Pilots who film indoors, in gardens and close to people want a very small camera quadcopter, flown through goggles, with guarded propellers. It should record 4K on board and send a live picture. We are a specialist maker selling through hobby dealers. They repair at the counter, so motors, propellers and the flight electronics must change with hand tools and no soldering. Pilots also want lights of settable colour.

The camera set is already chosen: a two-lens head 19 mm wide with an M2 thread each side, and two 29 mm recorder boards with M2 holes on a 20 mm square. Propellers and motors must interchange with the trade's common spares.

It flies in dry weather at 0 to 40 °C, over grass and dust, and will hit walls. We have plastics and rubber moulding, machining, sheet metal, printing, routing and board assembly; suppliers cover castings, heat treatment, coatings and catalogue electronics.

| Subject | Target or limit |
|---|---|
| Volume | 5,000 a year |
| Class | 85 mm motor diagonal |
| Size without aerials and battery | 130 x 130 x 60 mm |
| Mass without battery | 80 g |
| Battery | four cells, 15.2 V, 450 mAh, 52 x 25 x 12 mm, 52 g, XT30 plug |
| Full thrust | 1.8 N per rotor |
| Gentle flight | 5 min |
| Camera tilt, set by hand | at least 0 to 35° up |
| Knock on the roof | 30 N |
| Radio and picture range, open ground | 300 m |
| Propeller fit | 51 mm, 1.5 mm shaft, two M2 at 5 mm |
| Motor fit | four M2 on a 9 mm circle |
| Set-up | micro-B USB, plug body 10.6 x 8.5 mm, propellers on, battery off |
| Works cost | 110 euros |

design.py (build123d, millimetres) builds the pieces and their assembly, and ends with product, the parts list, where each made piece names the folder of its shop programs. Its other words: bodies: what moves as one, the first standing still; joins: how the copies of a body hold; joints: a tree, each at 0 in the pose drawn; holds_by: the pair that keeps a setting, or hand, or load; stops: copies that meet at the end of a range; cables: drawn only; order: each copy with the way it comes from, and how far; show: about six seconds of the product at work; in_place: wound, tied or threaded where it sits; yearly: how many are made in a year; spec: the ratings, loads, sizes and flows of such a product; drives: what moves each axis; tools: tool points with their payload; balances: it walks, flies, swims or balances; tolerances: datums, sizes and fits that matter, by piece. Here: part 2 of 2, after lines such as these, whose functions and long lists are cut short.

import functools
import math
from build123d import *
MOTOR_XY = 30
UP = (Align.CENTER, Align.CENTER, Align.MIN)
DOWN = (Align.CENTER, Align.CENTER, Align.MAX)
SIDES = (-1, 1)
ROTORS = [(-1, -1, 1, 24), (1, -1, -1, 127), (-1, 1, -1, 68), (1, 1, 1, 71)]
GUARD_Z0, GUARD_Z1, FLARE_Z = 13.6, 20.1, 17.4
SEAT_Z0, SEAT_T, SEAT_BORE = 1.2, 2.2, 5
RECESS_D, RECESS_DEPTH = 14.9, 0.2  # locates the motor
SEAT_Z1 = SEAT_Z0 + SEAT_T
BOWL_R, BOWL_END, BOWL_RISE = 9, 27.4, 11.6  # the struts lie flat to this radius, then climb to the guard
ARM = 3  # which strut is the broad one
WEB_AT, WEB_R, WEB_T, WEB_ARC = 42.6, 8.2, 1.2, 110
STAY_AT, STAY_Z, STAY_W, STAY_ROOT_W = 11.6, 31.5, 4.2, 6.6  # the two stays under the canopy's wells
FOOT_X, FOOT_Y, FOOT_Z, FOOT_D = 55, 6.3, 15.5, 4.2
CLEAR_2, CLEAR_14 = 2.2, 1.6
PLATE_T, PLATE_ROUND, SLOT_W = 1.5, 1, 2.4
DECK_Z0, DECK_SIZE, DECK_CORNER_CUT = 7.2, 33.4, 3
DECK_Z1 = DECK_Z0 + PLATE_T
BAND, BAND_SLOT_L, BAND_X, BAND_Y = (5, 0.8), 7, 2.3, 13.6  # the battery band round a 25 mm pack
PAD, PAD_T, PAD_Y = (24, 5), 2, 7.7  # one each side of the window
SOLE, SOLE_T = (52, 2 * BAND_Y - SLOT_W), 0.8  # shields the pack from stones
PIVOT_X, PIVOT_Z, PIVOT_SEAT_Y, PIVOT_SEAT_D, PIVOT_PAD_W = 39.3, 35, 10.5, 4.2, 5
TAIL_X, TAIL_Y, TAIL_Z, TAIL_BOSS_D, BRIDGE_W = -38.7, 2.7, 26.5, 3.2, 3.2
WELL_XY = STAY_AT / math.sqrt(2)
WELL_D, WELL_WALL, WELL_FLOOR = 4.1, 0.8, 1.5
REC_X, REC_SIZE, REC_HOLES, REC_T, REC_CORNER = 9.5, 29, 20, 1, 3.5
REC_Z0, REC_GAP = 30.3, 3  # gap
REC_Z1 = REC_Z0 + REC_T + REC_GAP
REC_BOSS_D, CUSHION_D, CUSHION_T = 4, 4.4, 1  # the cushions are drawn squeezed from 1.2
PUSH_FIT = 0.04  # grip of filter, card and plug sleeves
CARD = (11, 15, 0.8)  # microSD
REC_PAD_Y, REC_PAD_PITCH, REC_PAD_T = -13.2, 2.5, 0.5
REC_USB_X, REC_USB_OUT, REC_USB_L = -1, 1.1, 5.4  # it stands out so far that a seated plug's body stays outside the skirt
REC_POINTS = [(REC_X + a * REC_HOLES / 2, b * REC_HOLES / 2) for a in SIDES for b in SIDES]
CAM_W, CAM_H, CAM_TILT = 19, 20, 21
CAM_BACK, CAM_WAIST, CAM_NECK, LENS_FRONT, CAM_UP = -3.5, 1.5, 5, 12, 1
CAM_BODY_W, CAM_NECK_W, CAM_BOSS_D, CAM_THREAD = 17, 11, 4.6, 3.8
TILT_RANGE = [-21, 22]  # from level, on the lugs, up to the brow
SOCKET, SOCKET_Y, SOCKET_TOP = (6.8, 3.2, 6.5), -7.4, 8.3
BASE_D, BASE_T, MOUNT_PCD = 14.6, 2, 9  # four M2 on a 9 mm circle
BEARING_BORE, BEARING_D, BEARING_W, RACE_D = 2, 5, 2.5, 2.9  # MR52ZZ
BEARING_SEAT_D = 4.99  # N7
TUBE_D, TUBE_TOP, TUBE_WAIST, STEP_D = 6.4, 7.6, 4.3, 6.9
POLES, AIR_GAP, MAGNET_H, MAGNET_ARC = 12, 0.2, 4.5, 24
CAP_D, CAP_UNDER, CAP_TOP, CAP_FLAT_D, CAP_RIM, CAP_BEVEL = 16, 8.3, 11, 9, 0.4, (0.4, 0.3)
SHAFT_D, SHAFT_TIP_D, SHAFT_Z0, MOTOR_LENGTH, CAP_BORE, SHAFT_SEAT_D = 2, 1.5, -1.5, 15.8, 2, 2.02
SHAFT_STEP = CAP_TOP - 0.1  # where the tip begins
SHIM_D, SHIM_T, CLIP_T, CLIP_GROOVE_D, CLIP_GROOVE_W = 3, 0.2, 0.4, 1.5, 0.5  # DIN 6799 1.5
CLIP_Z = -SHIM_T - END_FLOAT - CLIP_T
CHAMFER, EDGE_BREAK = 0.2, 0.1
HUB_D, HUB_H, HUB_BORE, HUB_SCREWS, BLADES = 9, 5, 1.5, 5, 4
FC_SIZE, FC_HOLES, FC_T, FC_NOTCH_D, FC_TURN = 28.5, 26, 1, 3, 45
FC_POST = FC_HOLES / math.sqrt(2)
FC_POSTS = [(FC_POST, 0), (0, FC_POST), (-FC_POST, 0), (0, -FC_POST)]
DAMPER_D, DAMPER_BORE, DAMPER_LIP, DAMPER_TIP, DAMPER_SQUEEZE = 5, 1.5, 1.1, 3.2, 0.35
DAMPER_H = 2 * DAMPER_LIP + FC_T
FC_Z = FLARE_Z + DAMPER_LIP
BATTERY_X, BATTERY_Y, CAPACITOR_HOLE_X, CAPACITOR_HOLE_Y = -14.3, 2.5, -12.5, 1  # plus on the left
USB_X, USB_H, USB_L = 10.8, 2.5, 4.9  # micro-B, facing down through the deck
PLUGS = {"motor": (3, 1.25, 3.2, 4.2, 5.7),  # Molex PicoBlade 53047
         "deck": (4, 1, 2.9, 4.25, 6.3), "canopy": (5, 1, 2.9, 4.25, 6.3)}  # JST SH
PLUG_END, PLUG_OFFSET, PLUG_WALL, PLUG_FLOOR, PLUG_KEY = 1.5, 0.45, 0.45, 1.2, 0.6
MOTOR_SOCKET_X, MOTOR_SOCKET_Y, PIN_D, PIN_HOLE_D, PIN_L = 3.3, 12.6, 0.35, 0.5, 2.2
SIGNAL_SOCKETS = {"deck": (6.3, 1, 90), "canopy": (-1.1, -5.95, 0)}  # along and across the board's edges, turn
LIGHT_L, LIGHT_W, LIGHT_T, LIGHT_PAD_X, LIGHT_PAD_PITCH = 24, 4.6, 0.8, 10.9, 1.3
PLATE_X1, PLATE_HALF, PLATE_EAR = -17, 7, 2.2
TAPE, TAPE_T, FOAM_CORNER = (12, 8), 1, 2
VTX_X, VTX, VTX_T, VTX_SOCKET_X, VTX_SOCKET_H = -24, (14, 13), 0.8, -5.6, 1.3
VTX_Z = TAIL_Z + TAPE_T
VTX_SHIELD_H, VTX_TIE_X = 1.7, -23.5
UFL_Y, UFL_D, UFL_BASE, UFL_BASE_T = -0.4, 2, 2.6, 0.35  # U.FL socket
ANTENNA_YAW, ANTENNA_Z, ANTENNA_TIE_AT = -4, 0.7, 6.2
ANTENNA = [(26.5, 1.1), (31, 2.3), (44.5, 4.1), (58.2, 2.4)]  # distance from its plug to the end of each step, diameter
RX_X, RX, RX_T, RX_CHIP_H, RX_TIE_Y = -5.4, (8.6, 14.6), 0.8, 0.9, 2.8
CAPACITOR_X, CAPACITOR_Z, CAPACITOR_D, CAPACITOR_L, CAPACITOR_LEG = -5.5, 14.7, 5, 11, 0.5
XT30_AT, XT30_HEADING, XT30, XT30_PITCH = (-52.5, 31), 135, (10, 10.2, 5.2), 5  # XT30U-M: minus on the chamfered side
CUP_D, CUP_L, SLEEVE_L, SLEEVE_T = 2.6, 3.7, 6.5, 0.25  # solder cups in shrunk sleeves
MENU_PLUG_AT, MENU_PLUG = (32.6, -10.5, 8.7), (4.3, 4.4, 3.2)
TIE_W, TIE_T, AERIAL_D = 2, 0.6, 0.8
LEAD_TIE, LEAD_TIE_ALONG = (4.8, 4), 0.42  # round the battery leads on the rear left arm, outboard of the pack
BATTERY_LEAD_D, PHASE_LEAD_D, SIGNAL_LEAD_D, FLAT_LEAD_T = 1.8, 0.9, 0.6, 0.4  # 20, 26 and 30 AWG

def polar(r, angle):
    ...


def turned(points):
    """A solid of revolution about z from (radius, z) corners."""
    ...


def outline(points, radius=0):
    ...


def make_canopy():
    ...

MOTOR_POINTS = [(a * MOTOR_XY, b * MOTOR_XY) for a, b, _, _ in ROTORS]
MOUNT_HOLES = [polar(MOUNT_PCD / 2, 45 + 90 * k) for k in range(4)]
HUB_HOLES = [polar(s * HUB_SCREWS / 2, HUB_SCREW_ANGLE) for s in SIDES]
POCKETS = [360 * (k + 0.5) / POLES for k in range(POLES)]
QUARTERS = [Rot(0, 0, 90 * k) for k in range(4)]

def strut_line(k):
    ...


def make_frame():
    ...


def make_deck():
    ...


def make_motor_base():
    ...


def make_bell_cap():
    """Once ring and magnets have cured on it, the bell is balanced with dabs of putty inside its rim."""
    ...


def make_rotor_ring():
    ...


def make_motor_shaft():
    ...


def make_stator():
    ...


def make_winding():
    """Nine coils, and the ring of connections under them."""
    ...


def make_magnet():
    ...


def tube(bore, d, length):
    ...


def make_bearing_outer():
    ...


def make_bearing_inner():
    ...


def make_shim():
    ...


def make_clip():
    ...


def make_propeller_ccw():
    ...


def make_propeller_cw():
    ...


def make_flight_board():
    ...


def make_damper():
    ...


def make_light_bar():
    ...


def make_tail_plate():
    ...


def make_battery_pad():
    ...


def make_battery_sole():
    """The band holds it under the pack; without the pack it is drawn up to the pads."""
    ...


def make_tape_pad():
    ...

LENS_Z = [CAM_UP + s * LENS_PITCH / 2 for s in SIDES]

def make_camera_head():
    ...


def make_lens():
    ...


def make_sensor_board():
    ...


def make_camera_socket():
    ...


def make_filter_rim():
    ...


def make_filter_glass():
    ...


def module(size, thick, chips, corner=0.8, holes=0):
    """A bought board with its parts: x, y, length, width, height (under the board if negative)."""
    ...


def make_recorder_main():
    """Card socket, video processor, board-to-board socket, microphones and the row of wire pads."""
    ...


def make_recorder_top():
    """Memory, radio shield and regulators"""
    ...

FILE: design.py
def micro_b(length):
    """A USB micro-B socket with its mouth at the origin, facing +y."""
    with BuildPart() as usb:
        for wall, depth, mode in ((0, length, Mode.ADD), (0.3, 4, Mode.SUBTRACT)):
            with BuildSketch(Plane.XZ):
                half = [(3.75 - wall, USB_H - wall), (3.75 - wall, 1), (2.8, wall)]
                add(outline(half + [(-x, z) for x, z in half[::-1]], 0.25))
            extrude(amount=depth, mode=mode)
        with Locations((0, -0.6, 1.6)):
            Box(5, 3.6, 0.5, align=(Align.CENTER, Align.MAX, Align.CENTER))
    return usb.part


def make_recorder_usb():
    return micro_b(REC_USB_L)


def make_board_usb():
    return micro_b(USB_L)


def pin_row(kind):
    pins, pitch = PLUGS[kind][:2]
    return [(k - (pins - 1) / 2) * pitch for k in range(pins)]


def plug_outline(kind, inset, key=0):
    """A socket's plan; with two corners cut, that of a plug which goes in one way only."""
    with BuildSketch() as plan:
        with Locations((0, PLUG_OFFSET)):
            Rectangle(2 * (pin_row(kind)[-1] + PLUG_END - inset), PLUGS[kind][2] - 2 * inset)
        if key:
            chamfer(plan.vertices().group_by(Axis.Y)[-1], key)
    return plan.sketch


def socket(kind, pin_length=0):
    height = PLUGS[kind][3]
    with BuildPart() as part:
        extrude(plug_outline(kind, 0), height)
        extrude(Plane.XY.offset(PLUG_FLOOR) * plug_outline(kind, PLUG_WALL, PLUG_KEY), height, mode=Mode.SUBTRACT)
        chamfer(part.faces().sort_by(Axis.Z)[-1].inner_wires()[0].edges(), CHAMFER)
        if pin_length:
            with Locations(*[(x, 0) for x in pin_row(kind)]):
                Cylinder(PIN_D / 2, pin_length, align=DOWN)
    return part.part


def plug(kind):
    """Drawn where it sits in its socket."""
    height, mated = PLUGS[kind][3:]
    with BuildPart() as part:
        extrude(Plane.XY.offset(PLUG_FLOOR) * plug_outline(kind, PLUG_WALL - PUSH_FIT / 2, PLUG_KEY), mated - PLUG_FLOOR)
        extrude(Plane.XY.offset(mated) * plug_outline(kind, EDGE_BREAK), (height - mated) / 2)
    return part.part


def make_motor_socket():
    return socket("motor", PIN_L)


def make_motor_plug():
    return plug("motor")


def make_deck_socket():
    return socket("deck")


def make_deck_plug():
    return plug("deck")


def make_canopy_socket():
    return socket("canopy")


def make_canopy_plug():
    return plug("canopy")


def make_memory_card():
    with BuildPart() as card:
        Box(*CARD, align=DOWN)
    return card.part


def make_spacer():
    return tube(CLEAR_2, REC_BOSS_D, REC_GAP)


def make_cushion():
    return tube(2, CUSHION_D, CUSHION_T)


def make_transmitter():
    parts = [(1, 0, 8.5, 10, VTX_SHIELD_H), (VTX_SOCKET_X, UFL_Y, UFL_BASE, UFL_BASE, UFL_BASE_T), *[(VTX_SOCKET_X, s * 4.4, 2, 2.6, 0.8) for s in SIDES]]
    board = module(VTX, VTX_T, parts)
    with BuildPart() as transmitter:
        add(board)
        with Locations((VTX_SOCKET_X, UFL_Y, VTX_T)):
            Cylinder(UFL_D / 2, VTX_SOCKET_H, align=UP)
    return transmitter.part


def make_receiver():
    return module(RX, RX_T, [(0, 2.5, 4, 4, RX_CHIP_H), (0, -2.5, 4, 4, RX_CHIP_H), (-3.1, -0.5, 1.4, 3.2, 0.8), (-3, -5.5, 2, 2, 1.2)])


def make_antenna():
    """Sleeved dipole on a thin coaxial lead, along -x from its U.FL plug."""
    with BuildPart() as antenna:
        Cylinder(UFL_BASE / 2, 2 * ANTENNA_Z, align=UP)
        with BuildSketch():
            Circle(UFL_BASE / 2)
            Circle(UFL_D / 2, mode=Mode.SUBTRACT)
        extrude(amount=UFL_BASE_T - VTX_SOCKET_H)
        with BuildSketch(Plane.XY.offset(ANTENNA_Z)):
            with BuildLine():
                steps, start = [(0, 0)], 0
                for end, d in ANTENNA:
                    steps += [(-start - (0.8 if start else 0), d / 2), (-end, d / 2)]
                    start = end
                Polyline(*steps, (-start, 0), close=True)
            make_face()
        revolve(axis=Axis((0, 0, ANTENNA_Z), (1, 0, 0)))
    return antenna.part


def make_capacitor():
    """It hangs under the flight board by its two legs."""
    with BuildPart() as can:
        Cylinder(CAPACITOR_D / 2, CAPACITOR_L, rotation=(0, 90, 0))
        fillet(can.edges().filter_by(GeomType.CIRCLE), 0.5)
        for y in (-CAPACITOR_HOLE_Y, CAPACITOR_HOLE_Y):
            with BuildLine() as leg:
                FilletPolyline((0, y, 0), (CAPACITOR_HOLE_X - CAPACITOR_X, y, 0),
                               (CAPACITOR_HOLE_X - CAPACITOR_X, y, FC_Z + FC_T + 0.5 - CAPACITOR_Z), radius=1.2)
            with BuildSketch(Plane((0, y, 0), z_dir=(1, 0, 0))):
                Circle(CAPACITOR_LEG / 2)
            sweep(path=leg.line)
    return can.part


def make_xt30_housing():
    length, width, height = XT30
    with BuildPart() as housing:
        for wall, depth, mode in ((0, length, Mode.ADD), (0.6, 6, Mode.SUBTRACT)):
            a, b = width / 2 - wall, height / 2 - wall
            with BuildSketch(Plane.YZ.offset(length / 2)):
                add(outline([(-a, -b), (a - 1.3, -b), (a, 1.3 - b), (a, b - 1.3), (a - 1.3, b), (-a, b)], 0.3))
            extrude(amount=-depth, mode=mode)
        with Locations(*[(0, s * XT30_PITCH / 2) for s in SIDES]):
            Cylinder(1, length, rotation=(0, 90, 0), mode=Mode.SUBTRACT)
        with Locations(*[(2 - length / 2, 0, s * height / 2) for s in SIDES]):
            Box(2.4, 6.4, 0.5, mode=Mode.SUBTRACT)  # finger grips
    return housing.part


def make_xt30_pin():
    with BuildPart() as pin:
        Cylinder(1, XT30[0], rotation=(0, 90, 0))
        fillet(pin.edges().filter_by(GeomType.CIRCLE).sort_by(Axis.X)[-1], 0.6)
        with Locations((XT30[0] / 2, 0)):
            for turn in (0, 90):
                Box(8, 3, 0.25, rotation=(turn, 0, 0), mode=Mode.SUBTRACT)  # split to spring
        with Locations((-XT30[0] / 2, 0)):
            Cylinder(CUP_D / 2, CUP_L, rotation=(0, -90, 0), align=UP)
    return pin.part


def make_plug_sleeve():
    """Shrunk over a solder cup and on to its lead."""
    cup, wire = (CUP_D - PUSH_FIT) / 2, BATTERY_LEAD_D / 2
    inside = [(cup, 0), (cup, CUP_L), (wire, CUP_L + 1), (wire, SLEEVE_L)]
    return turned(inside + [(r + SLEEVE_T, z) for r, z in inside[::-1]])


def make_battery_band():
    """Through the deck's two slots and round the sole."""
    edge = BAND_Y - SLOT_W / 2
    hug = [(edge, DECK_Z1), (edge, DECK_Z0 - PAD_T - SOLE_T)]
    inside = outline(hug + [(-y, z) for y, z in hug[::-1]])
    with BuildPart() as band:
        with BuildSketch(Plane.YZ):
            add(inside)
            offset(amount=BAND[1])
            add(inside, mode=Mode.SUBTRACT)
        extrude(amount=BAND[0] / 2, both=True)
    return band.part


def make_menu_plug():
    length, width, height = MENU_PLUG
    with BuildPart() as housing:
        Box(length, width, height)
        with Locations((length / 2 - 0.4, 0)):
            Box(0.8, width + 1, height)
        with Locations((-length / 2, 0)):
            Box(5, width - 1, height - 1, mode=Mode.SUBTRACT)
    return housing.part


def cable_tie(width, height, head_z):
    with BuildPart() as tie:
        with BuildSketch(Plane.XZ):
            with Locations((0, height / 2)):
                RectangleRounded(width + 2 * TIE_T, height + 2 * TIE_T, TIE_T)
                Rectangle(width, height, mode=Mode.SUBTRACT)
        extrude(amount=TIE_W / 2, both=True)
        with Locations((-width / 2 - 0.1, 0, head_z)):
            Box(2.6, TIE_W + 1.2, 3, align=(Align.MAX, Align.CENTER, Align.CENTER))
    return tie.part


def make_aerial_tie():
    """Drawn round the rear web and the aerial on top of it."""
    return cable_tie(WEB_T + 0.1, GUARD_Z1 - GUARD_Z0 + AERIAL_D, 4)


def make_receiver_tie():
    """Drawn round the receiver and the deck"""
    return cable_tie(RX[0], PLATE_T + TAPE_T + RX_T + RX_CHIP_H, PLATE_T + 1.7)


def make_transmitter_tie():
    """Drawn round the transmitter's shield and the tail plate, as tape alone lets go when hot"""
    height = PLATE_T + TAPE_T + VTX_T + VTX_SHIELD_H
    return cable_tie(2 * PLATE_HALF, height, height / 2)


def make_lead_tie():
    """Takes a pull on the battery plug off the solder joints."""
    return cable_tie(*LEAD_TIE, LEAD_TIE[1] / 2)


def make_antenna_tie():
    """Drawn tight on the coaxial lead; its head stops against the tail bosses and takes a pull off the plug."""
    d = ANTENNA[0][1]
    return cable_tie(d, d, d / 2)


def screw(d, length, head_d, head_h, crown, key=0, point=0):
    """A screw with its shank along -z; a hexagon socket, or else a cross recess."""
    with BuildPart() as part:
        Cylinder(head_d / 2, head_h, align=UP)
        fillet(part.edges().sort_by(Axis.Z)[-1], crown)
        add(turned([(0, 0), (d / 2, 0), (d / 2, -length + (point or 0.24)), (d / 10 if point else d / 2 - 0.24, -length), (0, -length)]))
        with BuildSketch(Plane.XY.offset(head_h)):
            if key:
                RegularPolygon(key / 2, 6, major_radius=False)
            else:
                Rectangle(head_d / 2, head_d / 8)
                Rectangle(head_d / 8, head_d / 2)
        extrude(amount=-0.55 * head_h, mode=Mode.SUBTRACT)
    return part.part


def make_prop_screw():
    return screw(2, 7, 3.8, 2, 0.6, key=1.5)


def make_button_screw():
    return screw(2, 4, 3.5, SEAT_Z0, 0.9, key=1.3)


def tapping(d, length):
    return screw(d, length, 1.9 * d, 0.83 * d, 0.35 * d, point=0.8 * d)


# ================================================================ Places

MOTOR_AT = [Pos(x, y, SEAT_Z1 - RECESS_DEPTH) for x, y in MOTOR_POINTS]
ROTOR_AT = [at * Rot(0, 0, rotor[3]) for at, rotor in zip(MOTOR_AT, ROTORS)]
BEARINGS_AT = [Pos(0, 0, 0), Pos(0, 0, TUBE_TOP - BEARING_W)]
FLIP = Rot(180, 0, 0)
FC_AT = Pos(0, 0, FC_Z)
CAMERA_AT = Pos(PIVOT_X, 0, PIVOT_Z) * Rot(0, -CAM_TILT, 0)
REC_AT = Pos(REC_X, 0, REC_Z0)
MOTOR_SOCKETS_AT = [FC_AT * Pos(a * MOTOR_SOCKET_X, b * MOTOR_SOCKET_Y) * Rot(0, 0, 90 + 90 * b) * FLIP for a, b, _, _ in ROTORS]
FC_SQUARE = FC_AT * Rot(0, 0, FC_TURN)
SOCKET_AT = {kind: FC_SQUARE * Pos(u, v, FC_T) * Rot(0, 0, turn) for kind, (u, v, turn) in SIGNAL_SOCKETS.items()}
LIGHTS_AT = [Pos(0, s * FC_POST, DECK_Z0) * Rot(0, 0, 90 - 90 * s) * FLIP for s in SIDES]
VTX_AT = Pos(VTX_X, 0, VTX_Z)
ANTENNA_AT = VTX_AT * Pos(VTX_SOCKET_X, UFL_Y, VTX_T + VTX_SOCKET_H) * Rot(0, 0, ANTENNA_YAW)
RX_AT = Pos(RX_X, 0, DECK_Z1 + TAPE_T)
PLUG_AT = Pos(*XT30_AT, XT30[2] / 2) * Rot(0, 0, XT30_HEADING)
MENU_AT = Pos(*MENU_PLUG_AT) * Rot(0, 0, 55)


def spot(place, x=0, y=0, z=0):
    return tuple((place * Pos(x, y, z)).position)


def lead_tie_place():
    """Square to the broad arm of the rear left guard, with y toward the motor."""
    line, slope = strut_line(ARM), BOWL_RISE / (BOWL_END - BOWL_R)
    out, way = (Vector(-v.X, v.Y) for v in (line @ LEAD_TIE_ALONG, line % LEAD_TIE_ALONG))
    top = Vector(-MOTOR_XY, MOTOR_XY, SEAT_Z1 + slope * (out.length - BOWL_R)) + out
    normal = Vector(0, 0, 1) - out.normalized() * slope
    square = Plane(top, x_dir=(way + Vector(0, 0, slope * way.dot(out.normalized()))).cross(normal), z_dir=normal)
    return square.location * Pos(0, 0, BATTERY_LEAD_D + 0.1 - LEAD_TIE[1])


if __name__ == "__main__":
    base, stator, winding, magnet = make_motor_base(), make_stator(), make_winding(), make_magnet()
    cap, ring, shaft, shim, clip = make_bell_cap(), make_rotor_ring(), make_motor_shaft(), make_shim(), make_clip()
    outer, inner, damper, lens = make_bearing_outer(), make_bearing_inner(), make_damper(), make_lens()
    prop_ccw, prop_cw, prop_screw, button = make_propeller_ccw(), make_propeller_cw(), make_prop_screw(), make_button_screw()
    board_screw, light_screw, small_screw = tapping(1.4, 7), tapping(1.4, 6), tapping(1.4, 5)
    canopy_screw, recorder_screw = tapping(2, 6), tapping(2, 10)
    light, tape, spacer, cushion, pin = make_light_bar(), make_tape_pad(), make_spacer(), make_cushion(), make_xt30_pin()
    sleeve, pad, motor_socket, motor_plug = make_plug_sleeve(), make_battery_pad(), make_motor_socket(), make_motor_plug()
    assembly = Compound(children=[
        Location() * make_frame(),  # Frame-1
        Location() * make_canopy(),  # Canopy-1
        *[at * base for at in MOTOR_AT],  # Motor base
        *[at * stator for at in MOTOR_AT],  # Stator
        *[at * winding for at in MOTOR_AT],  # Winding
        *[at * seat * outer for at in MOTOR_AT for seat in BEARINGS_AT],  # Bearing outer ring
        *[at * seat * inner for at in MOTOR_AT for seat in BEARINGS_AT],  # Bearing inner ring
        *[at * cap for at in ROTOR_AT],  # Bell cap
        *[at * ring for at in ROTOR_AT],  # Rotor ring
        *[at * Rot(0, 0, angle) * magnet for at in ROTOR_AT for angle in POCKETS],  # Magnet
        *[at * shaft for at in ROTOR_AT],  # Motor shaft
        *[at * Pos(0, 0, -SHIM_T) * shim for at in ROTOR_AT],  # Shim
        *[at * Pos(0, 0, CLIP_Z) * clip for at in ROTOR_AT],  # Shaft clip
        *[at * Pos(*hole, RECESS_DEPTH - SEAT_T) * FLIP * button for at in MOTOR_AT for hole in MOUNT_HOLES],  # Motor screw
        *[ROTOR_AT[k] * Pos(0, 0, CAP_TOP) * prop_ccw for k in (0, 3)],  # Propeller CCW
        *[ROTOR_AT[k] * Pos(0, 0, CAP_TOP) * prop_cw for k in (1, 2)],  # Propeller CW
        *[at * Pos(*hole, CAP_TOP + HUB_H) * prop_screw for at in ROTOR_AT for hole in HUB_HOLES],  # Propeller screw
        FC_AT * make_flight_board(),  # Flight board-1
        *[q * Pos(FC_POST, 0, FLARE_Z) * damper for q in QUARTERS],  # Damper
        *[Pos(x, y, FLARE_Z + DAMPER_H - DAMPER_SQUEEZE) * board_screw for x, y in FC_POSTS],  # Board screw
        Pos(CAPACITOR_X, 0, CAPACITOR_Z) * make_capacitor(),  # Capacitor-1
        *[at * motor_socket for at in MOTOR_SOCKETS_AT],  # Motor socket
        *[at * motor_plug for at in MOTOR_SOCKETS_AT],  # Motor plug
        SOCKET_AT["deck"] * make_deck_socket(),  # Deck socket-1
        SOCKET_AT["deck"] * make_deck_plug(),  # Deck plug-1
        SOCKET_AT["canopy"] * make_canopy_socket(),  # Canopy socket-1
        SOCKET_AT["canopy"] * make_canopy_plug(),  # Canopy plug-1
        FC_AT * Pos(USB_X, -USB_H / 2, -USB_L) * Rot(-90, 0, 0) * make_board_usb(),  # USB socket-1
        Pos(0, 0, DECK_Z0) * make_deck(),  # Deck-1
        *[Pos(s * FC_POST, 0, DECK_Z0) * FLIP * small_screw for s in SIDES],  # Deck screw
        Pos(RX_X, 0, DECK_Z1) * Rot(0, 0, 90) * tape,  # Tape pad-1
        Pos(VTX_X, 0, TAIL_Z) * tape,  # Tape pad-2
        RX_AT * make_receiver(),  # Receiver-1
        Pos(RX_X, RX_TIE_Y, DECK_Z0) * make_receiver_tie(),  # Receiver tie-1
        Pos(-WEB_AT, 0, GUARD_Z0) * make_aerial_tie(),  # Aerial tie-1
        *[Pos(0, s * PAD_Y, DECK_Z0 - PAD_T) * pad for s in SIDES],  # Battery pad
        Pos(BAND_X, 0) * make_battery_band(),  # Battery band-1
        Pos(0, 0, DECK_Z0 - PAD_T - SOLE_T) * make_battery_sole(),  # Battery sole-1
        *[at * light for at in LIGHTS_AT],  # Light bar
        *[at * Pos(0, 0, LIGHT_T) * light_screw for at in LIGHTS_AT],  # Light screw
        PLUG_AT * make_xt30_housing(),  # Battery plug-1
        *[PLUG_AT * Pos(0, s * XT30_PITCH / 2) * pin for s in SIDES],  # Plug pin
        *[PLUG_AT * Pos(-XT30[0] / 2, s * XT30_PITCH / 2) * Rot(0, -90, 0) * sleeve for s in SIDES],  # Plug sleeve
        lead_tie_place() * Rot(0, 0, 180) * make_lead_tie(),  # Lead tie-1
        CAMERA_AT * make_camera_head(),  # Camera head-1
        *[CAMERA_AT * Pos(LENS_FRONT - 1.5, 0, z) * Rot(0, 90, 0) * lens for z in LENS_Z],  # Lens
        CAMERA_AT * make_sensor_board(),  # Sensor board-1
        CAMERA_AT * make_camera_socket(),  # Camera socket-1
        CAMERA_AT * make_filter_rim(),  # Filter rim-1
        CAMERA_AT * make_filter_glass(),  # Filter glass-1
        *[Pos(PIVOT_X, s * PIVOT_SEAT_Y, PIVOT_Z) * Rot(-90 * s, 0, 0) * button for s in SIDES],  # Pivot screw
        MENU_AT * make_menu_plug(),  # Menu plug-1
        REC_AT * make_recorder_main(),  # Recorder main board-1
        REC_AT * Pos(REC_USB_X, REC_SIZE / 2 + REC_USB_OUT, REC_T) * make_recorder_usb(),  # Recorder socket-1
        REC_AT * Pos(0, 6.5, -0.5) * make_memory_card(),  # Memory card-1
        Pos(REC_X, 0, REC_Z1) * make_recorder_top(),  # Recorder top board-1
        *[Pos(x, y, REC_Z0 + REC_T) * spacer for x, y in REC_POINTS],  # Recorder spacer
        *[Pos(x, y, REC_Z0 - CUSHION_T) * cushion for x, y in REC_POINTS],  # Recorder cushion
        *[Pos(x, y, REC_Z0 - CUSHION_T) * FLIP * recorder_screw for x, y in REC_POINTS],  # Recorder screw
        Pos(0, 0, TAIL_Z - PLATE_T) * make_tail_plate(),  # Tail plate-1
        *[Pos(TAIL_X, s * TAIL_Y, TAIL_Z - PLATE_T) * FLIP * small_screw for s in SIDES],  # Tail screw
        VTX_AT * make_transmitter(),  # Video transmitter-1
        Pos(VTX_TIE_X, 0, TAIL_Z - PLATE_T) * Rot(0, 0, 90) * make_transmitter_tie(),  # Transmitter tie-1
        ANTENNA_AT * make_antenna(),  # Video antenna-1
        ANTENNA_AT * Pos(-ANTENNA_TIE_AT, -ANTENNA[0][1] / 2, ANTENNA_Z) * Rot(0, 0, -90) * Rot(0, -90, 0) * make_antenna_tie(),  # Antenna tie-1
        *[Pos(FOOT_X, s * FOOT_Y, GUARD_Z0) * FLIP * canopy_screw for s in SIDES],  # Foot screw
        *[Pos(-WELL_XY, s * WELL_XY, STAY_Z + WELL_FLOOR) * canopy_screw for s in SIDES],  # Well screw
    ])


# ================================================================ Wiring

def lead(d, colour, *points, camera=0):
    """A cable through points; the first `camera` of them tilt with the camera."""
    spots = [Vector(p) for p in points]
    steps = [(b - a).normalized() for a, b in zip(spots, spots[1:])]
    ways = [(before + after).normalized() for before, after in zip(steps[:1] + steps, steps + steps[-1:])]
    tidy = lambda v: [round(c, 2) for c in v]
    through = [["camera" if k < camera else "frame", tidy(p), tidy(way)] for k, (p, way) in enumerate(zip(spots, ways))]
    return {"d": d, "finish": colour + " rubber", "through": through}


def phase_lead(rotor, k):
    """From the winding, through a scallop of the base well under the bell, beside the broad arm, under the guard and up into its plug."""
    a, b = ROTORS[rotor][:2]
    way = [(4.9, 270, 5.7), (6.3, 269, 4.7), (8.6, 266, 4.5), (12.5, 259, 6.6), (17, 249, 8.8), (22, 235, 10.2), (26.5, 226.5, 10.3)]
    arm = [(MOTOR_XY + u, MOTOR_XY + v, z) for r, angle, z in way for u, v in [polar(r, angle + (k - 1) * 58 / r)]]
    x, y, z = MOTOR_SOCKET_X - pin_row("motor")[k], MOTOR_SOCKET_Y + PLUG_OFFSET, FC_Z - PLUGS["motor"][4]
    bend = [(x + 2.6, y - 1.7 - 0.25 * k, z - 2.65), (x + 0.7, y - 0.55, z - 1.9), (x, y, z - 0.3), (x, y, z)]
    return lead(PHASE_LEAD_D, "black", *[(a * x, b * y, z) for x, y, z in arm + bend])


def battery_leads():
    """Down from the board, under the rear left guard, through the tie on top of its arm and round the motor seat to the plug.
    Plus goes to the plug's square side, minus to its chamfered side."""
    cup = lambda s: [spot(PLUG_AT, -XT30[0] / 2 - CUP_L - back, s * XT30_PITCH / 2) for back in (3, 0)]
    tied = lambda s: [spot(lead_tie_place(), s * BATTERY_LEAD_D / 2, y, LEAD_TIE[1] - BATTERY_LEAD_D / 2) for y in (-1.1, 1.1)]
    return [lead(BATTERY_LEAD_D, "red", (BATTERY_X, BATTERY_Y, FC_Z), (BATTERY_X, BATTERY_Y, 17.8), (-13.7, 4.1, 14.2), (-13.7, 7.3, 12.1),
                 (-15.7, 14.4, 12.2), (-16.9, 16.7, 11.1), *tied(1), (-28.8, 19.8, 7.1), (-33.3, 18.5, 5.1), (-37.7, 19.6, 2.8), *cup(-1)),
            lead(BATTERY_LEAD_D, "black", (BATTERY_X, -BATTERY_Y, FC_Z), (BATTERY_X, -BATTERY_Y, 17.5), (-14.3, -0.4, 13), (-14.6, 2.9, 11.2),
                 (-15.5, 7.2, 11.4), (-16.5, 11.3, 12.2), (-17.8, 14.9, 11.1), *tied(-1), (-28.6, 18.1, 7.9), (-32.9, 17.1, 6.5),
                 (-38.6, 17.4, 3.8), *cup(1))]


def from_plug(kind, k, way):
    """Wire k leaves its plug upward and bends over to one side."""
    at, x, top = SOCKET_AT[kind], pin_row(kind)[k], PLUGS[kind][4]
    return [spot(at, x, PLUG_OFFSET + way * aside, top + up) for aside, up in ((0, 0), (0, 0.2), (0.6, 1.55), (2, 2.1))]


def to_light(a, b, k):
    """The last stretch of wire k, over the deck to the end of a light bar on side a in x and b in y."""
    hole, x, z = FC_POST - (k - 1) * LIGHT_PAD_PITCH, 5.6 + 0.7 * k, DECK_Z1 + 0.35
    way = [(x, 10.5, z), (x, hole - 2.6, z), (x + 0.7, hole - 0.7, z), (LIGHT_PAD_X - 1.9, hole, z), (LIGHT_PAD_X - 0.55, hole, z - 0.55),
           (LIGHT_PAD_X, hole, DECK_Z0)]
    return [(a * x, b * y, z) for x, y, z in way]


def deck_leads():
    """Supply, ground, SBUS and light data go round the board's edge; their loop lets the deck down by 20 mm."""
    wires, pads = [], [spot(RX_AT, 0.8 - 0.7 * k, 6.8 - 0.8 * k, RX_T + SIGNAL_LEAD_D / 2) for k in range(3)]
    for k, colour in enumerate(["red", "black", "white", "yellow"]):
        v, y = -3.2 + 0.7 * k, [6.8, 6, 5.2, 7.6][k]
        edge = [spot(FC_SQUARE, u, v + aside, z) for u, aside, z in ((11, 1.4, 7), (13.6, 0.2, 3), (14.05, 0, 0.9), (13.55, 0, -0.4), (12, 0.3, -1.9))]
        loop = [(4, y, 15), (-7.6, y, 14.9), (-9.7, y, 12.9), (-7.6, y, 10.85)]
        end = [pads[k]] if k < 3 else [(-6.2, y + 0.9, 10.3), *to_light(-1, 1, 2)[1:]]
        wires.append(lead(SIGNAL_LEAD_D, colour, *from_plug("deck", k, -1), *edge, *loop, *end))
    # supply and ground go on from the receiver's pads to the left light bar, and with the data from there to the right one
    for k, colour in enumerate(["red", "black", "yellow"]):
        if k < 2:
            wires.append(lead(SIGNAL_LEAD_D, colour, pads[k], (pads[k][0] - 0.3, 7.7, 10.7), *to_light(-1, 1, k)))
        over_band = [(x + 0.7 * k, y, DECK_Z1 + 1.2) for x, y in ((5.2, 7.6), (3.2, 3.5), (3.2, -3.5), (5.2, -7.6))]
        wires.append(lead(SIGNAL_LEAD_D, colour, *to_light(1, 1, k)[::-1], *over_band, *to_light(1, -1, k)))
    return wires


def recorder_pad(k, under=0):
    return spot(REC_AT, (k - 2.5) * REC_PAD_PITCH, REC_PAD_Y + under / 4, -REC_PAD_T - under)


def canopy_leads():
    """Their loops let the canopy be lifted by 20 mm, to reach its plug."""
    to_transmitter = lambda k: [spot(VTX_AT, x, 1.3 * k - 2, VTX_T + SIGNAL_LEAD_D / 2) for x in (9.5, 6)]
    wires = []
    # recorder: live video, ground, supply
    for k, colour in enumerate(["yellow", "black", "red"]):
        loop = [(-0.8 + u, -6.5 + v, z) for angle, z in ((100, 26.8), (180, 25), (260, 24.4)) for u, v in [polar(3.4 + 0.8 * k, angle)]]
        x, y, z = recorder_pad(2 - k, 3)
        wires.append(lead(SIGNAL_LEAD_D, colour, *from_plug("canopy", k, 1), *loop, (x - 2, y + 0.8, z - 1.8), (x, y, z), recorder_pad(2 - k)))
    # transmitter: supply and ground from the recorder's pads; video and control from the plug
    for k, colour in enumerate(["red", "black"]):
        x, y, z = recorder_pad(k)
        wires.append(lead(SIGNAL_LEAD_D, colour, (x, y, z), (x, y + 2.4, z - 0.9), (x - 1 - 0.9 * k, -6.6 + 0.5 * k, z - 0.9),
                          (-3, 0.8 * k - 4.2, z - 0.7), *to_transmitter(k)))
    for k, colour in ((3, "yellow"), (4, "white")):
        turns = ((45, 25.6), (135, 24), (225, 22.6), (315, 22), (405, 22.4))
        coil = [(-5 + u, 0.2 + v, z) for angle, z in turns for u, v in [polar(0.8 * k + 0.6, angle)]]
        wires.append(lead(SIGNAL_LEAD_D, colour, *from_plug("canopy", k, 1), *coil, (-6.4, 0.8 * k + 1.6, 25), (-10.4, 1.1 * k - 1.6, 27.8),
                          *to_transmitter(k - 1)))
    return wires

def camera_leads():
    wires = []
    # camera head: supply, ground, live video
    for k, colour in enumerate(["red", "white", "yellow"]):
        x, y = -7.4 - 1.25 * k, 1 - k
        start = [spot(CAMERA_AT, x, SOCKET_Y, SOCKET_TOP + up) for up in (0, 2.6)]
        under_roof = [(22.5, -5.4, 46.6 - 1.2 * k), (14, y - 3, 41), (6, y - 0.5, 41.6), (-1, y + 1, 41.6), (-4.4, y + 1.4, 39.2)]
        wires.append(lead(SIGNAL_LEAD_D, colour, *start, *under_roof, (REC_X - 12.5, y + 1.4, REC_Z1 + REC_T + 0.5), camera=2))
    # menu keys: signal, ground
    for k, colour in ((4, "#18a070"), (5, "black")):
        side = (4.5 - k) * 0.8
        wires.append(lead(SIGNAL_LEAD_D, colour, recorder_pad(k), recorder_pad(k, 2.2), (19, -6 + 1.4 * side, 24.6), (30, side, 22.5),
                          (38, side, 19), (39, side, 13), spot(MENU_AT, 7, 1.5 * side), spot(MENU_AT, MENU_PLUG[0] / 2, 1.5 * side)))
    return wires


def wiring():
    flat = lead(FLAT_LEAD_T, "black", spot(CAMERA_AT, -5.6, 0, -4), spot(CAMERA_AT, -7.6, 0, -4), (30.5, 0, 25.6), (27.2, 0, 27.5), (25.8, 0, 31.4),
                spot(REC_AT, 12.8, 0, REC_T + 0.6), camera=2)
    over = GUARD_Z1 + AERIAL_D / 2
    aerial = lead(AERIAL_D, "#eeeeea", spot(RX_AT, -4, -5.5, RX_T + 0.6), (-14, -6, 10.6), (-23, -4.5, 9.8),
                  (-31, -1, 11.2), (-36.4, -0.6, 14), (-38.2, 0.6, 18.8), (-39.8, 3, over + 0.7), (-42.2, 2.6, over + 0.1), (-WEB_AT, 0, over),
                  (-42.9, -2.2, over + 0.1), (-47.5, -5, over + 0.3), (-57, -4.8, 19), (-65, -1, 19), (-71, 3, 19))
    phases = [phase_lead(rotor, k) for rotor in range(4) for k in range(3)]
    return [*phases, *battery_leads(), *deck_leads(), *canopy_leads(), *camera_leads(), flat, aerial]


def copies(name, *numbers):
    return [f"{name}-{n}" for n in numbers]


def upto(name, count):
    return copies(name, *range(1, count + 1))


def motor(n):
    """The copies of motor n that come in twos and more."""
    return {"outer": copies("Bearing outer ring", 2 * n - 1, 2 * n), "inner": copies("Bearing inner ring", 2 * n - 1, 2 * n),
            "magnets": copies("Magnet", *range(POLES * (n - 1) + 1, POLES * n + 1)), "screws": copies("Propeller screw", 2 * n - 1, 2 * n)}


def motor_joins(n):
    m = motor(n)
    return [*[[one, f"Motor base-{n}", "press"] for one in m["outer"]], [f"Stator-{n}", f"Motor base-{n}", "glue"],
            *[[one, f"Motor shaft-{n}", "press"] for one in m["inner"]],  # a push fit, kept between collar and clip
            [f"Motor shaft-{n}", f"Bell cap-{n}", "press"], [f"Rotor ring-{n}", f"Bell cap-{n}", "glue"],
            *[[one, f"Rotor ring-{n}", "glue"] for one in m["magnets"]], [f"Shaft clip-{n}", f"Motor shaft-{n}", "snap"]]


def motor_steps(n):
    m, mouth = motor(n), polar(1, ROTORS[n - 1][3] + 180)
    bell = [put(f"Bell cap-{n}"), put(f"Motor shaft-{n}", BELOW, 10), put(f"Rotor ring-{n}", BELOW, 12), put(m["magnets"], BELOW, 10)]
    return {"group": f"motor {n}", "steps": [
        put(f"Motor base-{n}"), put([m["outer"][0], m["inner"][0]], BELOW, 5), put([m["outer"][1], m["inner"][1]], ABOVE, 5),
        put([f"Stator-{n}", f"Winding-{n}"], ABOVE, 8), {"group": f"bell {n}", "steps": bell}, put(f"@bell {n}", ABOVE, 12),
        put(f"Shim-{n}", BELOW, 4), put(f"Shaft clip-{n}", [*mouth, 0], 10)]}


def put(what, way=None, travel=0):
    step = {"put": what if isinstance(what, list) else [what]}
    return {**step, "from": list(way), "travel": travel} if way else step


def made(folder, material, finish):
    return {"folder": folder, "material": material, "finish": finish}


def bought(name, material, finish, grams, **more):
    return {"bought": name, "material": material, "finish": finish, "grams": grams, **more}


def m2(start, end, male=False):
    return {"male": male, "d": 2, "pitch": 0.4, "from": list(start), "to": list(end)}


ABOVE, BELOW = (0, 0, 1), (0, 0, -1)
SIGHT = (math.cos(math.radians(CAM_TILT)), 0, math.sin(math.radians(CAM_TILT)))
MOTORS = range(1, 5)
PROPELLERS = ["Propeller CCW-1", "Propeller CW-1", "Propeller CW-2", "Propeller CCW-2"]
CAMERA = ["Camera head-1", *upto("Lens", 2), "Sensor board-1", "Camera socket-1"]
FILTER = ["Filter rim-1", "Filter glass-1"]
BOARD_SOCKETS = [*upto("Motor socket", 4), "USB socket-1", "Deck socket-1", "Canopy socket-1"]
STATOR_UNIT = "wound stator of a 1204 brushless motor, 9 slots, 0.2 mm laminations, 5000 rpm/V, 16 V"
CAMERA_UNIT = "dual-lens 4K and 1200 TVL camera head 19 x 20 with M2 brass inserts, 5 V"
RECORDER_UNIT = "4K recorder main board 29 x 29, 5 to 12 V 3 W"
BUTTON_SCREW = bought("button head socket screw M2x4 with nylon locking patch", "steel", "blackened steel", 0.15,
                      threads=[m2((0, 0, 0), (0, 0, -4), True)])

product = {
    "name": "85 mm cinewhoop FPV quadcopter with 4K camera",
    "yearly": 5000,
    "pieces": {
        "Frame": made("frame", "PP", "#1c1c1e plastic"),
        "Canopy": made("canopy", "PA6", "#262628 plastic"),
        "Motor base": {**made("motor_base", "aluminium 7075-T6", "#e0218a anodised aluminium"),
                       "threads": [m2((*hole, 0), (*hole, BASE_T)) for hole in MOUNT_HOLES]},
        "Bell cap": {**made("bell_cap", "aluminium 7075-T6", "#e0218a anodised aluminium"),
                     "threads": [m2((*hole, CAP_TOP), (*hole, CAP_UNDER)) for hole in HUB_HOLES]},
        "Rotor ring": made("rotor_ring", "mild steel S235", "nickel"),
        "Motor shaft": made("motor_shaft", "stainless steel 420", "stainless steel"),
        "Propeller CCW": made("propeller_ccw", "PA6", "#e9e6ea plastic"),
        "Propeller CW": made("propeller_cw", "PA6", "#e9e6ea plastic"),
        "Flight board": made("flight_board", "FR4", "#4a2550 plastic"),
        "Light bar": made("light_bar", "FR4", "#d8d2c4 plastic"),
        "Damper": made("damper", "silicone", "#d8322a rubber"),
        "Deck": made("deck", "phenolic laminate", "#202022 plastic"),
        "Tail plate": made("tail_plate", "phenolic laminate", "#202022 plastic"),
        "Battery sole": made("battery_sole", "FR4", "#202022 plastic"),
        "Battery pad": made("battery_pad", "foam", "black foam"),
        "Tape pad": made("tape_pad", "foam", "black foam"),
        "Stator": bought(STATOR_UNIT, "electrical steel", "steel", 1.2),
        "Winding": bought(STATOR_UNIT, "copper", "copper", 0.6),
        "Magnet": bought("arc magnet N52H 4.5 x 2.9 x 0.73", "neodymium", "nickel", 0.07),
        "Bearing outer ring": bought("ball bearing MR52ZZ 2 x 5 x 2.5", "bearing steel", "steel", 0.13),
        "Bearing inner ring": bought("ball bearing MR52ZZ 2 x 5 x 2.5", "bearing steel", "steel", 0.06),
        "Shim": bought("shim washer 2 x 3 x 0.2", "brass", "brass", 0.007),
        "Shaft clip": {"bought": "DIN6799 1.5"},
        "Motor screw": BUTTON_SCREW,
        "Pivot screw": BUTTON_SCREW,
        "Propeller screw": bought("socket head cap screw M2x7 with nylon locking patch", "steel", "blackened steel", 0.28,
                                  threads=[m2((0, 0, 0), (0, 0, -7), True)]),
        "Board screw": {"bought": "TAPPING 1.4x7", "finish": "blackened steel"},
        "Light screw": {"bought": "TAPPING 1.4x6", "finish": "blackened steel"},
        "Deck screw": {"bought": "TAPPING 1.4x5", "finish": "blackened steel"},
        "Tail screw": {"bought": "TAPPING 1.4x5", "finish": "blackened steel"},
        "Foot screw": {"bought": "TAPPING 2x6", "finish": "zinc steel"},
        "Well screw": {"bought": "TAPPING 2x6", "finish": "blackened steel"},
        "Recorder screw": {"bought": "TAPPING 2x10", "finish": "blackened steel"},
        "Recorder spacer": bought("nylon spacer 2.2 x 4 x 3", "PA6", "black plastic", 0.03),
        "Recorder cushion": bought("silicone washer 2 x 4.4 x 1.2", "silicone", "#d8322a rubber", 0.01),
        "Camera head": bought(CAMERA_UNIT, "ABS", "#141416 plastic", 5.2,
                              threads=[m2((0, s * CAM_W / 2, 0), (0, s * (CAM_W / 2 - CAM_THREAD), 0)) for s in SIDES]),
        "Lens": bought(CAMERA_UNIT, "glass", "#2c4a86 plastic", 0.3),
        "Sensor board": bought(CAMERA_UNIT, "FR4", "#3a3630 plastic", 1),
        "Camera socket": bought(CAMERA_UNIT, "PA6", "#e4dfd0 plastic", 0.2),
        "Filter rim": bought("push-on ND8 filter for two lenses", "ABS", "#18181a plastic", 0.3),
        "Filter glass": bought("push-on ND8 filter for two lenses", "glass", "#453b4c plastic", 0.3),
        "Recorder main board": bought(RECORDER_UNIT, "FR4", "#2a2622 plastic", 5.8),
        "Recorder socket": bought(RECORDER_UNIT, "stainless steel", "nickel", 0.3),
        "Recorder top board": bought("4K recorder top board 29 x 29 with Wi-Fi", "FR4", "#2a2622 plastic", 4.2),
        "Memory card": bought("microSD card U3", "PC", "black plastic", 0.25),
        "Video transmitter": bought("video transmitter 5.8 GHz 25 to 200 mW, 5 V 320 mA", "FR4", "#8c8468 plastic", 1.3),
        "Video antenna": bought("sleeved dipole antenna 5.8 GHz with U.FL plug", "PVC", "#2c2c30 plastic", 0.7),
        "Receiver": bought("radio receiver 2.4 GHz SBUS with failsafe, 5 V 30 mA", "FR4", "#1f4a2c plastic", 1),
        "Capacitor": bought("electrolytic capacitor 100 uF 25 V low ESR, 5 x 11", "aluminium", "black plastic", 0.4),
        "Motor socket": bought("PicoBlade header 53047-0310, three pins 1.25 mm", "PA6", "#d9cbb0 plastic", 0.07),
        "Motor plug": bought("PicoBlade plug 51021-0300 with crimp contacts", "PA6", "#e4dfd0 plastic", 0.04),
        "Deck socket": bought("SH header, four pins 1 mm, top entry", "PA6", "black plastic", 0.08),
        "Deck plug": bought("SH plug, four crimp contacts 1 mm", "PA6", "black plastic", 0.05),
        "Canopy socket": bought("SH header, five pins 1 mm, top entry", "PA6", "black plastic", 0.1),
        "Canopy plug": bought("SH plug, five crimp contacts 1 mm", "PA6", "black plastic", 0.06),
        "USB socket": bought("upright USB micro-B socket 105133-0001", "stainless steel", "nickel", 0.25),
        "Battery plug": bought("XT30U-M plug 15 A, 30 A peak", "PA6", "#f0b400 plastic", 0.4),
        "Plug pin": bought("XT30U-M plug 15 A, 30 A peak", "brass", "gold", 0.3),
        "Plug sleeve": bought("heat-shrink sleeve 3.2 x 6.5", "rubber", "black rubber", 0.015),
        "Battery band": bought("elastic battery band 5 x 0.8 with hook-and-loop closure", "rubber", "black rubber", 0.25),
        "Menu plug": bought("two-pin 1.25 mm plug", "PA6", "#ecebe4 plastic", 0.05),
        "Aerial tie": bought("cable tie 2 x 60", "PA6", "black plastic", 0.05, flexible=True),
        "Lead tie": bought("cable tie 2 x 60", "PA6", "black plastic", 0.05, flexible=True),
        "Antenna tie": bought("cable tie 2 x 60", "PA6", "black plastic", 0.03),
        "Receiver tie": bought("cable tie 2 x 80", "PA6", "black plastic", 0.06, flexible=True),
        "Transmitter tie": bought("cable tie 2 x 80", "PA6", "black plastic", 0.06, flexible=True),
    },
    "bodies": {
        "frame": ["Frame-1"],
        **{f"rotor {n}": [f"Bell cap-{n}", f"Rotor ring-{n}", f"Motor shaft-{n}", f"Shim-{n}", f"Shaft clip-{n}", PROPELLERS[n - 1],
                          *motor(n)["inner"], *motor(n)["magnets"], *motor(n)["screws"]] for n in MOTORS},
        "camera": [*CAMERA, *FILTER, *upto("Pivot screw", 2)],
    },
    "joins": [
        *[join for n in MOTORS for join in motor_joins(n)],
        ["Filter rim-1", "Camera head-1", "press"], ["Camera socket-1", "Sensor board-1", "solder"],
        ["Sensor board-1", "Camera head-1", "glue"],  # held inside the bought head as its maker sees fit
        ["Video antenna-1", "Video transmitter-1", "press"],  # the U.FL plug clicks over a bead
        ["Memory card-1", "Recorder main board-1", "press"],  # the socket's sprung contacts hold it
        ["Video transmitter-1", "Tape pad-2", "glue"], ["Tape pad-2", "Tail plate-1", "glue"],
        ["Transmitter tie-1", "Video transmitter-1", "tie"], ["Transmitter tie-1", "Tail plate-1", "tie"],
        ["Receiver-1", "Tape pad-1", "glue"], ["Tape pad-1", "Deck-1", "glue"],
        ["Receiver tie-1", "Receiver-1", "tie"], ["Receiver tie-1", "Deck-1", "tie"],
        *[[one, "Deck-1", "glue"] for one in upto("Battery pad", 2)],
        ["Battery band-1", "Deck-1", "tie"],  # threaded through both slots and shut by hook and loop
        ["Battery band-1", "Battery sole-1", "tie"],
        *[[one, "Flight board-1", "solder"] for one in ["Capacitor-1", *BOARD_SOCKETS]], ["Recorder socket-1", "Recorder main board-1", "solder"],
        # each plug is held by its sprung contacts and friction ribs
        *[[one.replace("socket", "plug"), one, "press"] for one in BOARD_SOCKETS if one != "USB socket-1"],
        *[[f"Plug sleeve-{n}", f"Plug pin-{n}", "press"] for n in (1, 2)],  # shrunk on with hot air
        ["Aerial tie-1", "Frame-1", "tie"], ["Lead tie-1", "Frame-1", "tie"], ["Antenna tie-1", "Video antenna-1", "tie"],
    ],
    "joints": [
        *[{"name": f"rotor {n}", "type": "hinge", "on": "frame", "moves": f"rotor {n}", "at": list(spot(MOTOR_AT[n - 1], z=TUBE_TOP / 2)),
           "axis": [0, 0, ROTORS[n - 1][2]]} for n in MOTORS],
        {"name": "camera tilt", "type": "hinge", "on": "frame", "moves": "camera", "at": [PIVOT_X, 0, PIVOT_Z], "axis": [0, -1, 0],
         "range": TILT_RANGE, "holds_by": ["Canopy-1", "Camera head-1"]},
    ],
    "stops": [{"joint": "camera tilt", "at": at, "between": [one, "Canopy-1"]} for at, one in zip(TILT_RANGE, ("Camera head-1", "Filter rim-1"))],
    # 1.9 mN m/A: full thrust of 180 g at about 49,000 rpm and 5.3 A, hover at 22,000; 12 A from the controller; 76,000 rpm unloaded
    "drives": [{"joint": f"rotor {n}", "by": [f"Stator-{n}", f"Rotor ring-{n}"], "rated": 0.01, "peak": 0.023, "speed": 76000 * 6,
                "brake": False} for n in MOTORS],
    "balances": True,
    "tools": [{"on": "Battery band-1", "at": [BAND_X, 0, DECK_Z0 - PAD_T - SOLE_T], "payload_kg": 0.052}],  # the 450 mAh pack hangs in the band
    # Pack, 15.2 V, 2 A in a hover and 21 A in a burst of full thrust: XT30 plug, 20 AWG pair, capacitor and shunt, four controllers.
    #   Motors 1 to 4: each its own controller, gate driver and three phase leads; back-EMF stands for an encoder, the bridge for a brake.
    #   A phase carries 1.1 A in a hover and 5.3 A in a burst, through 1.25 mm plugs as on craft of this kind. Its 12 A peak flows only
    #   while a slow rotor speeds up, under the controller's low-speed duty limit: at half duty four motors take 24 A from the pack.
    # 5 V, 2 A, step-down converter on the flight board. Canopy plug: recorder and camera head 0.6 A, transmitter 0.32 A.
    #   Deck plug: receiver 0.03 A, light bars 0.67 A. Live video: camera head, recorder, overlay chip, transmitter. 4K: the flat lead.
    #   The control wire keeps the transmitter at 25 mW until the craft is armed and the propellers cool it.
    # 3.3 V, 0.5 A, regulator fed from 5 V or from USB: processor, inertial sensor, overlay chip and the controllers' logic.
    #   Set-up and flashing need no pack, so the bridges are dead on the bench.
    # Stop: the pilot's arming switch, or loss of signal, shuts all bridges by way of the receiver; the plug is the main switch.
    # the board watches current and voltage, and warns in the pilot's video.
    #   After a burst it eases the thrust down to 0.6 N per rotor until the plugs have had time to cool.
    "cables": wiring(),
    "order": [
        *[motor_steps(n) for n in MOTORS],
        put("Frame-1"),
        *[put(f"@motor {n}", ABOVE, 25) for n in MOTORS],
        put(upto("Motor screw", 16), BELOW, 8),
        # the battery leads are soldered in on the bench; all other leads plug in
        {"group": "flight board", "steps": [
            put("Flight board-1"), put(BOARD_SOCKETS[-2:], ABOVE, 8), put([*BOARD_SOCKETS[:-2], "Capacitor-1"], BELOW, 8),
            *[put(f"Damper-{k + 1}", (*polar(1, 90 * k), 0), 6) for k in range(4)]]},
        {"put": ["@flight board"], "path": [[0, 0, 3.3], [2, 0, 0.6], [3, 0, 3], [4, 0, 0], [0, 0, 20]]},
        put("Deck plug-1", ABOVE, 8),  # its lead is slipped under the board's edge before the screws go in
        put(upto("Board screw", 4), ABOVE, 20),
        put(upto("Motor plug", 4), BELOW, 6),
        {"group": "plug", "steps": [put(["Battery plug-1", *upto("Plug pin", 2)]), put(upto("Plug sleeve", 2), (*polar(-1, XT30_HEADING), 0), 8)]},
        put("@plug", (*polar(1, XT30_HEADING), 0), 25),
        {"put": ["Lead tie-1"], "in_place": "tied"},
        {"group": "deck", "steps": [
            put("Deck-1"), put("Tape pad-1", ABOVE, 5), put("Receiver-1", ABOVE, 5), {"put": ["Receiver tie-1"], "in_place": "tied"},
            put(upto("Battery pad", 2), BELOW, 5), {"put": ["Battery band-1"], "in_place": "threaded"}]},
        put("@deck", BELOW, 15), put(upto("Deck screw", 2), BELOW, 10),
        put(upto("Light bar", 2), BELOW, 10), put(upto("Light screw", 2), BELOW, 10),
        {"put": ["Aerial tie-1"], "in_place": "tied"},
        {"group": "canopy", "steps": [
            put("Canopy-1"),
            {"put": CAMERA, "path": [[-3, 0, -1], [0, 0, -40]]},
            put("Pivot screw-1", (0, -1, 0), 10), put("Pivot screw-2", (0, 1, 0), 10),
            put("Recorder top board-1", BELOW, 25), put(upto("Recorder spacer", 4), BELOW, 25),
            {"group": "recorder", "steps": [put(["Recorder main board-1", "Recorder socket-1"]), put("Memory card-1", (0, 1, 0), 18)]},
            put("@recorder", BELOW, 25), put(upto("Recorder cushion", 4), BELOW, 20), put(upto("Recorder screw", 4), BELOW, 25),
            {"group": "transmitter", "steps": [put("Tail plate-1"), put("Tape pad-2", ABOVE, 5), put("Video transmitter-1", ABOVE, 5),
                    put("Video antenna-1", ABOVE, 5), {"put": ["Antenna tie-1", "Transmitter tie-1"], "in_place": "tied"}]},
            put("@transmitter", BELOW, 20), put(upto("Tail screw", 2), BELOW, 15)]},
        put("Canopy plug-1", ABOVE, 8), put("@canopy", ABOVE, 30),
        put(upto("Foot screw", 2), BELOW, 20), put(upto("Well screw", 2), ABOVE, 25),
        put("Menu plug-1", BELOW, 12),
        *[{"put": [name], "path": [[0, 0, 6.2], [8 * a, 16 * b, 0], [0, 0, 35]]} for name, (a, b, _, _) in zip(PROPELLERS, ROTORS)],
        put(upto("Propeller screw", 8), ABOVE, 40),
        put(FILTER, SIGHT, 12),
        put("Battery sole-1", (1, 0, 0), 60),  # slipped in between pads and band
    ],
    "show": [
        {"move": {"camera tilt": TILT_RANGE[0]}, "seconds": 0.8},
        {"move": {"camera tilt": TILT_RANGE[1]}, "seconds": 1},
        {"move": {"camera tilt": 0, **{f"rotor {n}": 360 for n in MOTORS}}, "seconds": 1.2},
        {"move": {f"rotor {n}": 3600 for n in MOTORS}, "seconds": 3, "steady": True},
    ],
    # the motor's fits: N7 for both bearings, the shaft's seat tight in its cap when hot, and room for the clip under the shim
    "tolerances": {
        "Motor base": {"general": "ISO 2768-fK",
                       "features": [{"at": [BEARING_SEAT_D / 2, 0, z], "size": "JS7"} for z in (BEARING_W / 2, TUBE_TOP - BEARING_W / 2)]},
        "Motor shaft": {"general": "ISO 2768-fK", "datums": [[(RACE_D - EDGE_BREAK) / 2, 0, TUBE_TOP], [SHAFT_D / 2, 0, TUBE_TOP / 2]],
                        "features": [{"at": [SHAFT_SEAT_D / 2, 0, (CAP_UNDER + SHAFT_STEP) / 2], "size": "h5"}]},
    },
    "spec": {
        "grams": 87, "volts": 15.2, "size": [None, 118, None], "mates": [["Frame-1", "PCD 9"]],
        # full thrust on each propeller, the pack's pull on its band at full thrust, and a knock on the roof
        "loads": [*[{"on": name, "newtons": 1.8, "way": [0, 0, 1]} for name in PROPELLERS],
                  {"on": "Battery band-1", "newtons": 2.9, "way": [0, 0, -1]},
                  {"on": "Canopy-1", "newtons": 30, "way": [0, 0, -1], "at": [9.7, 0, 47.6]}],
    },
}
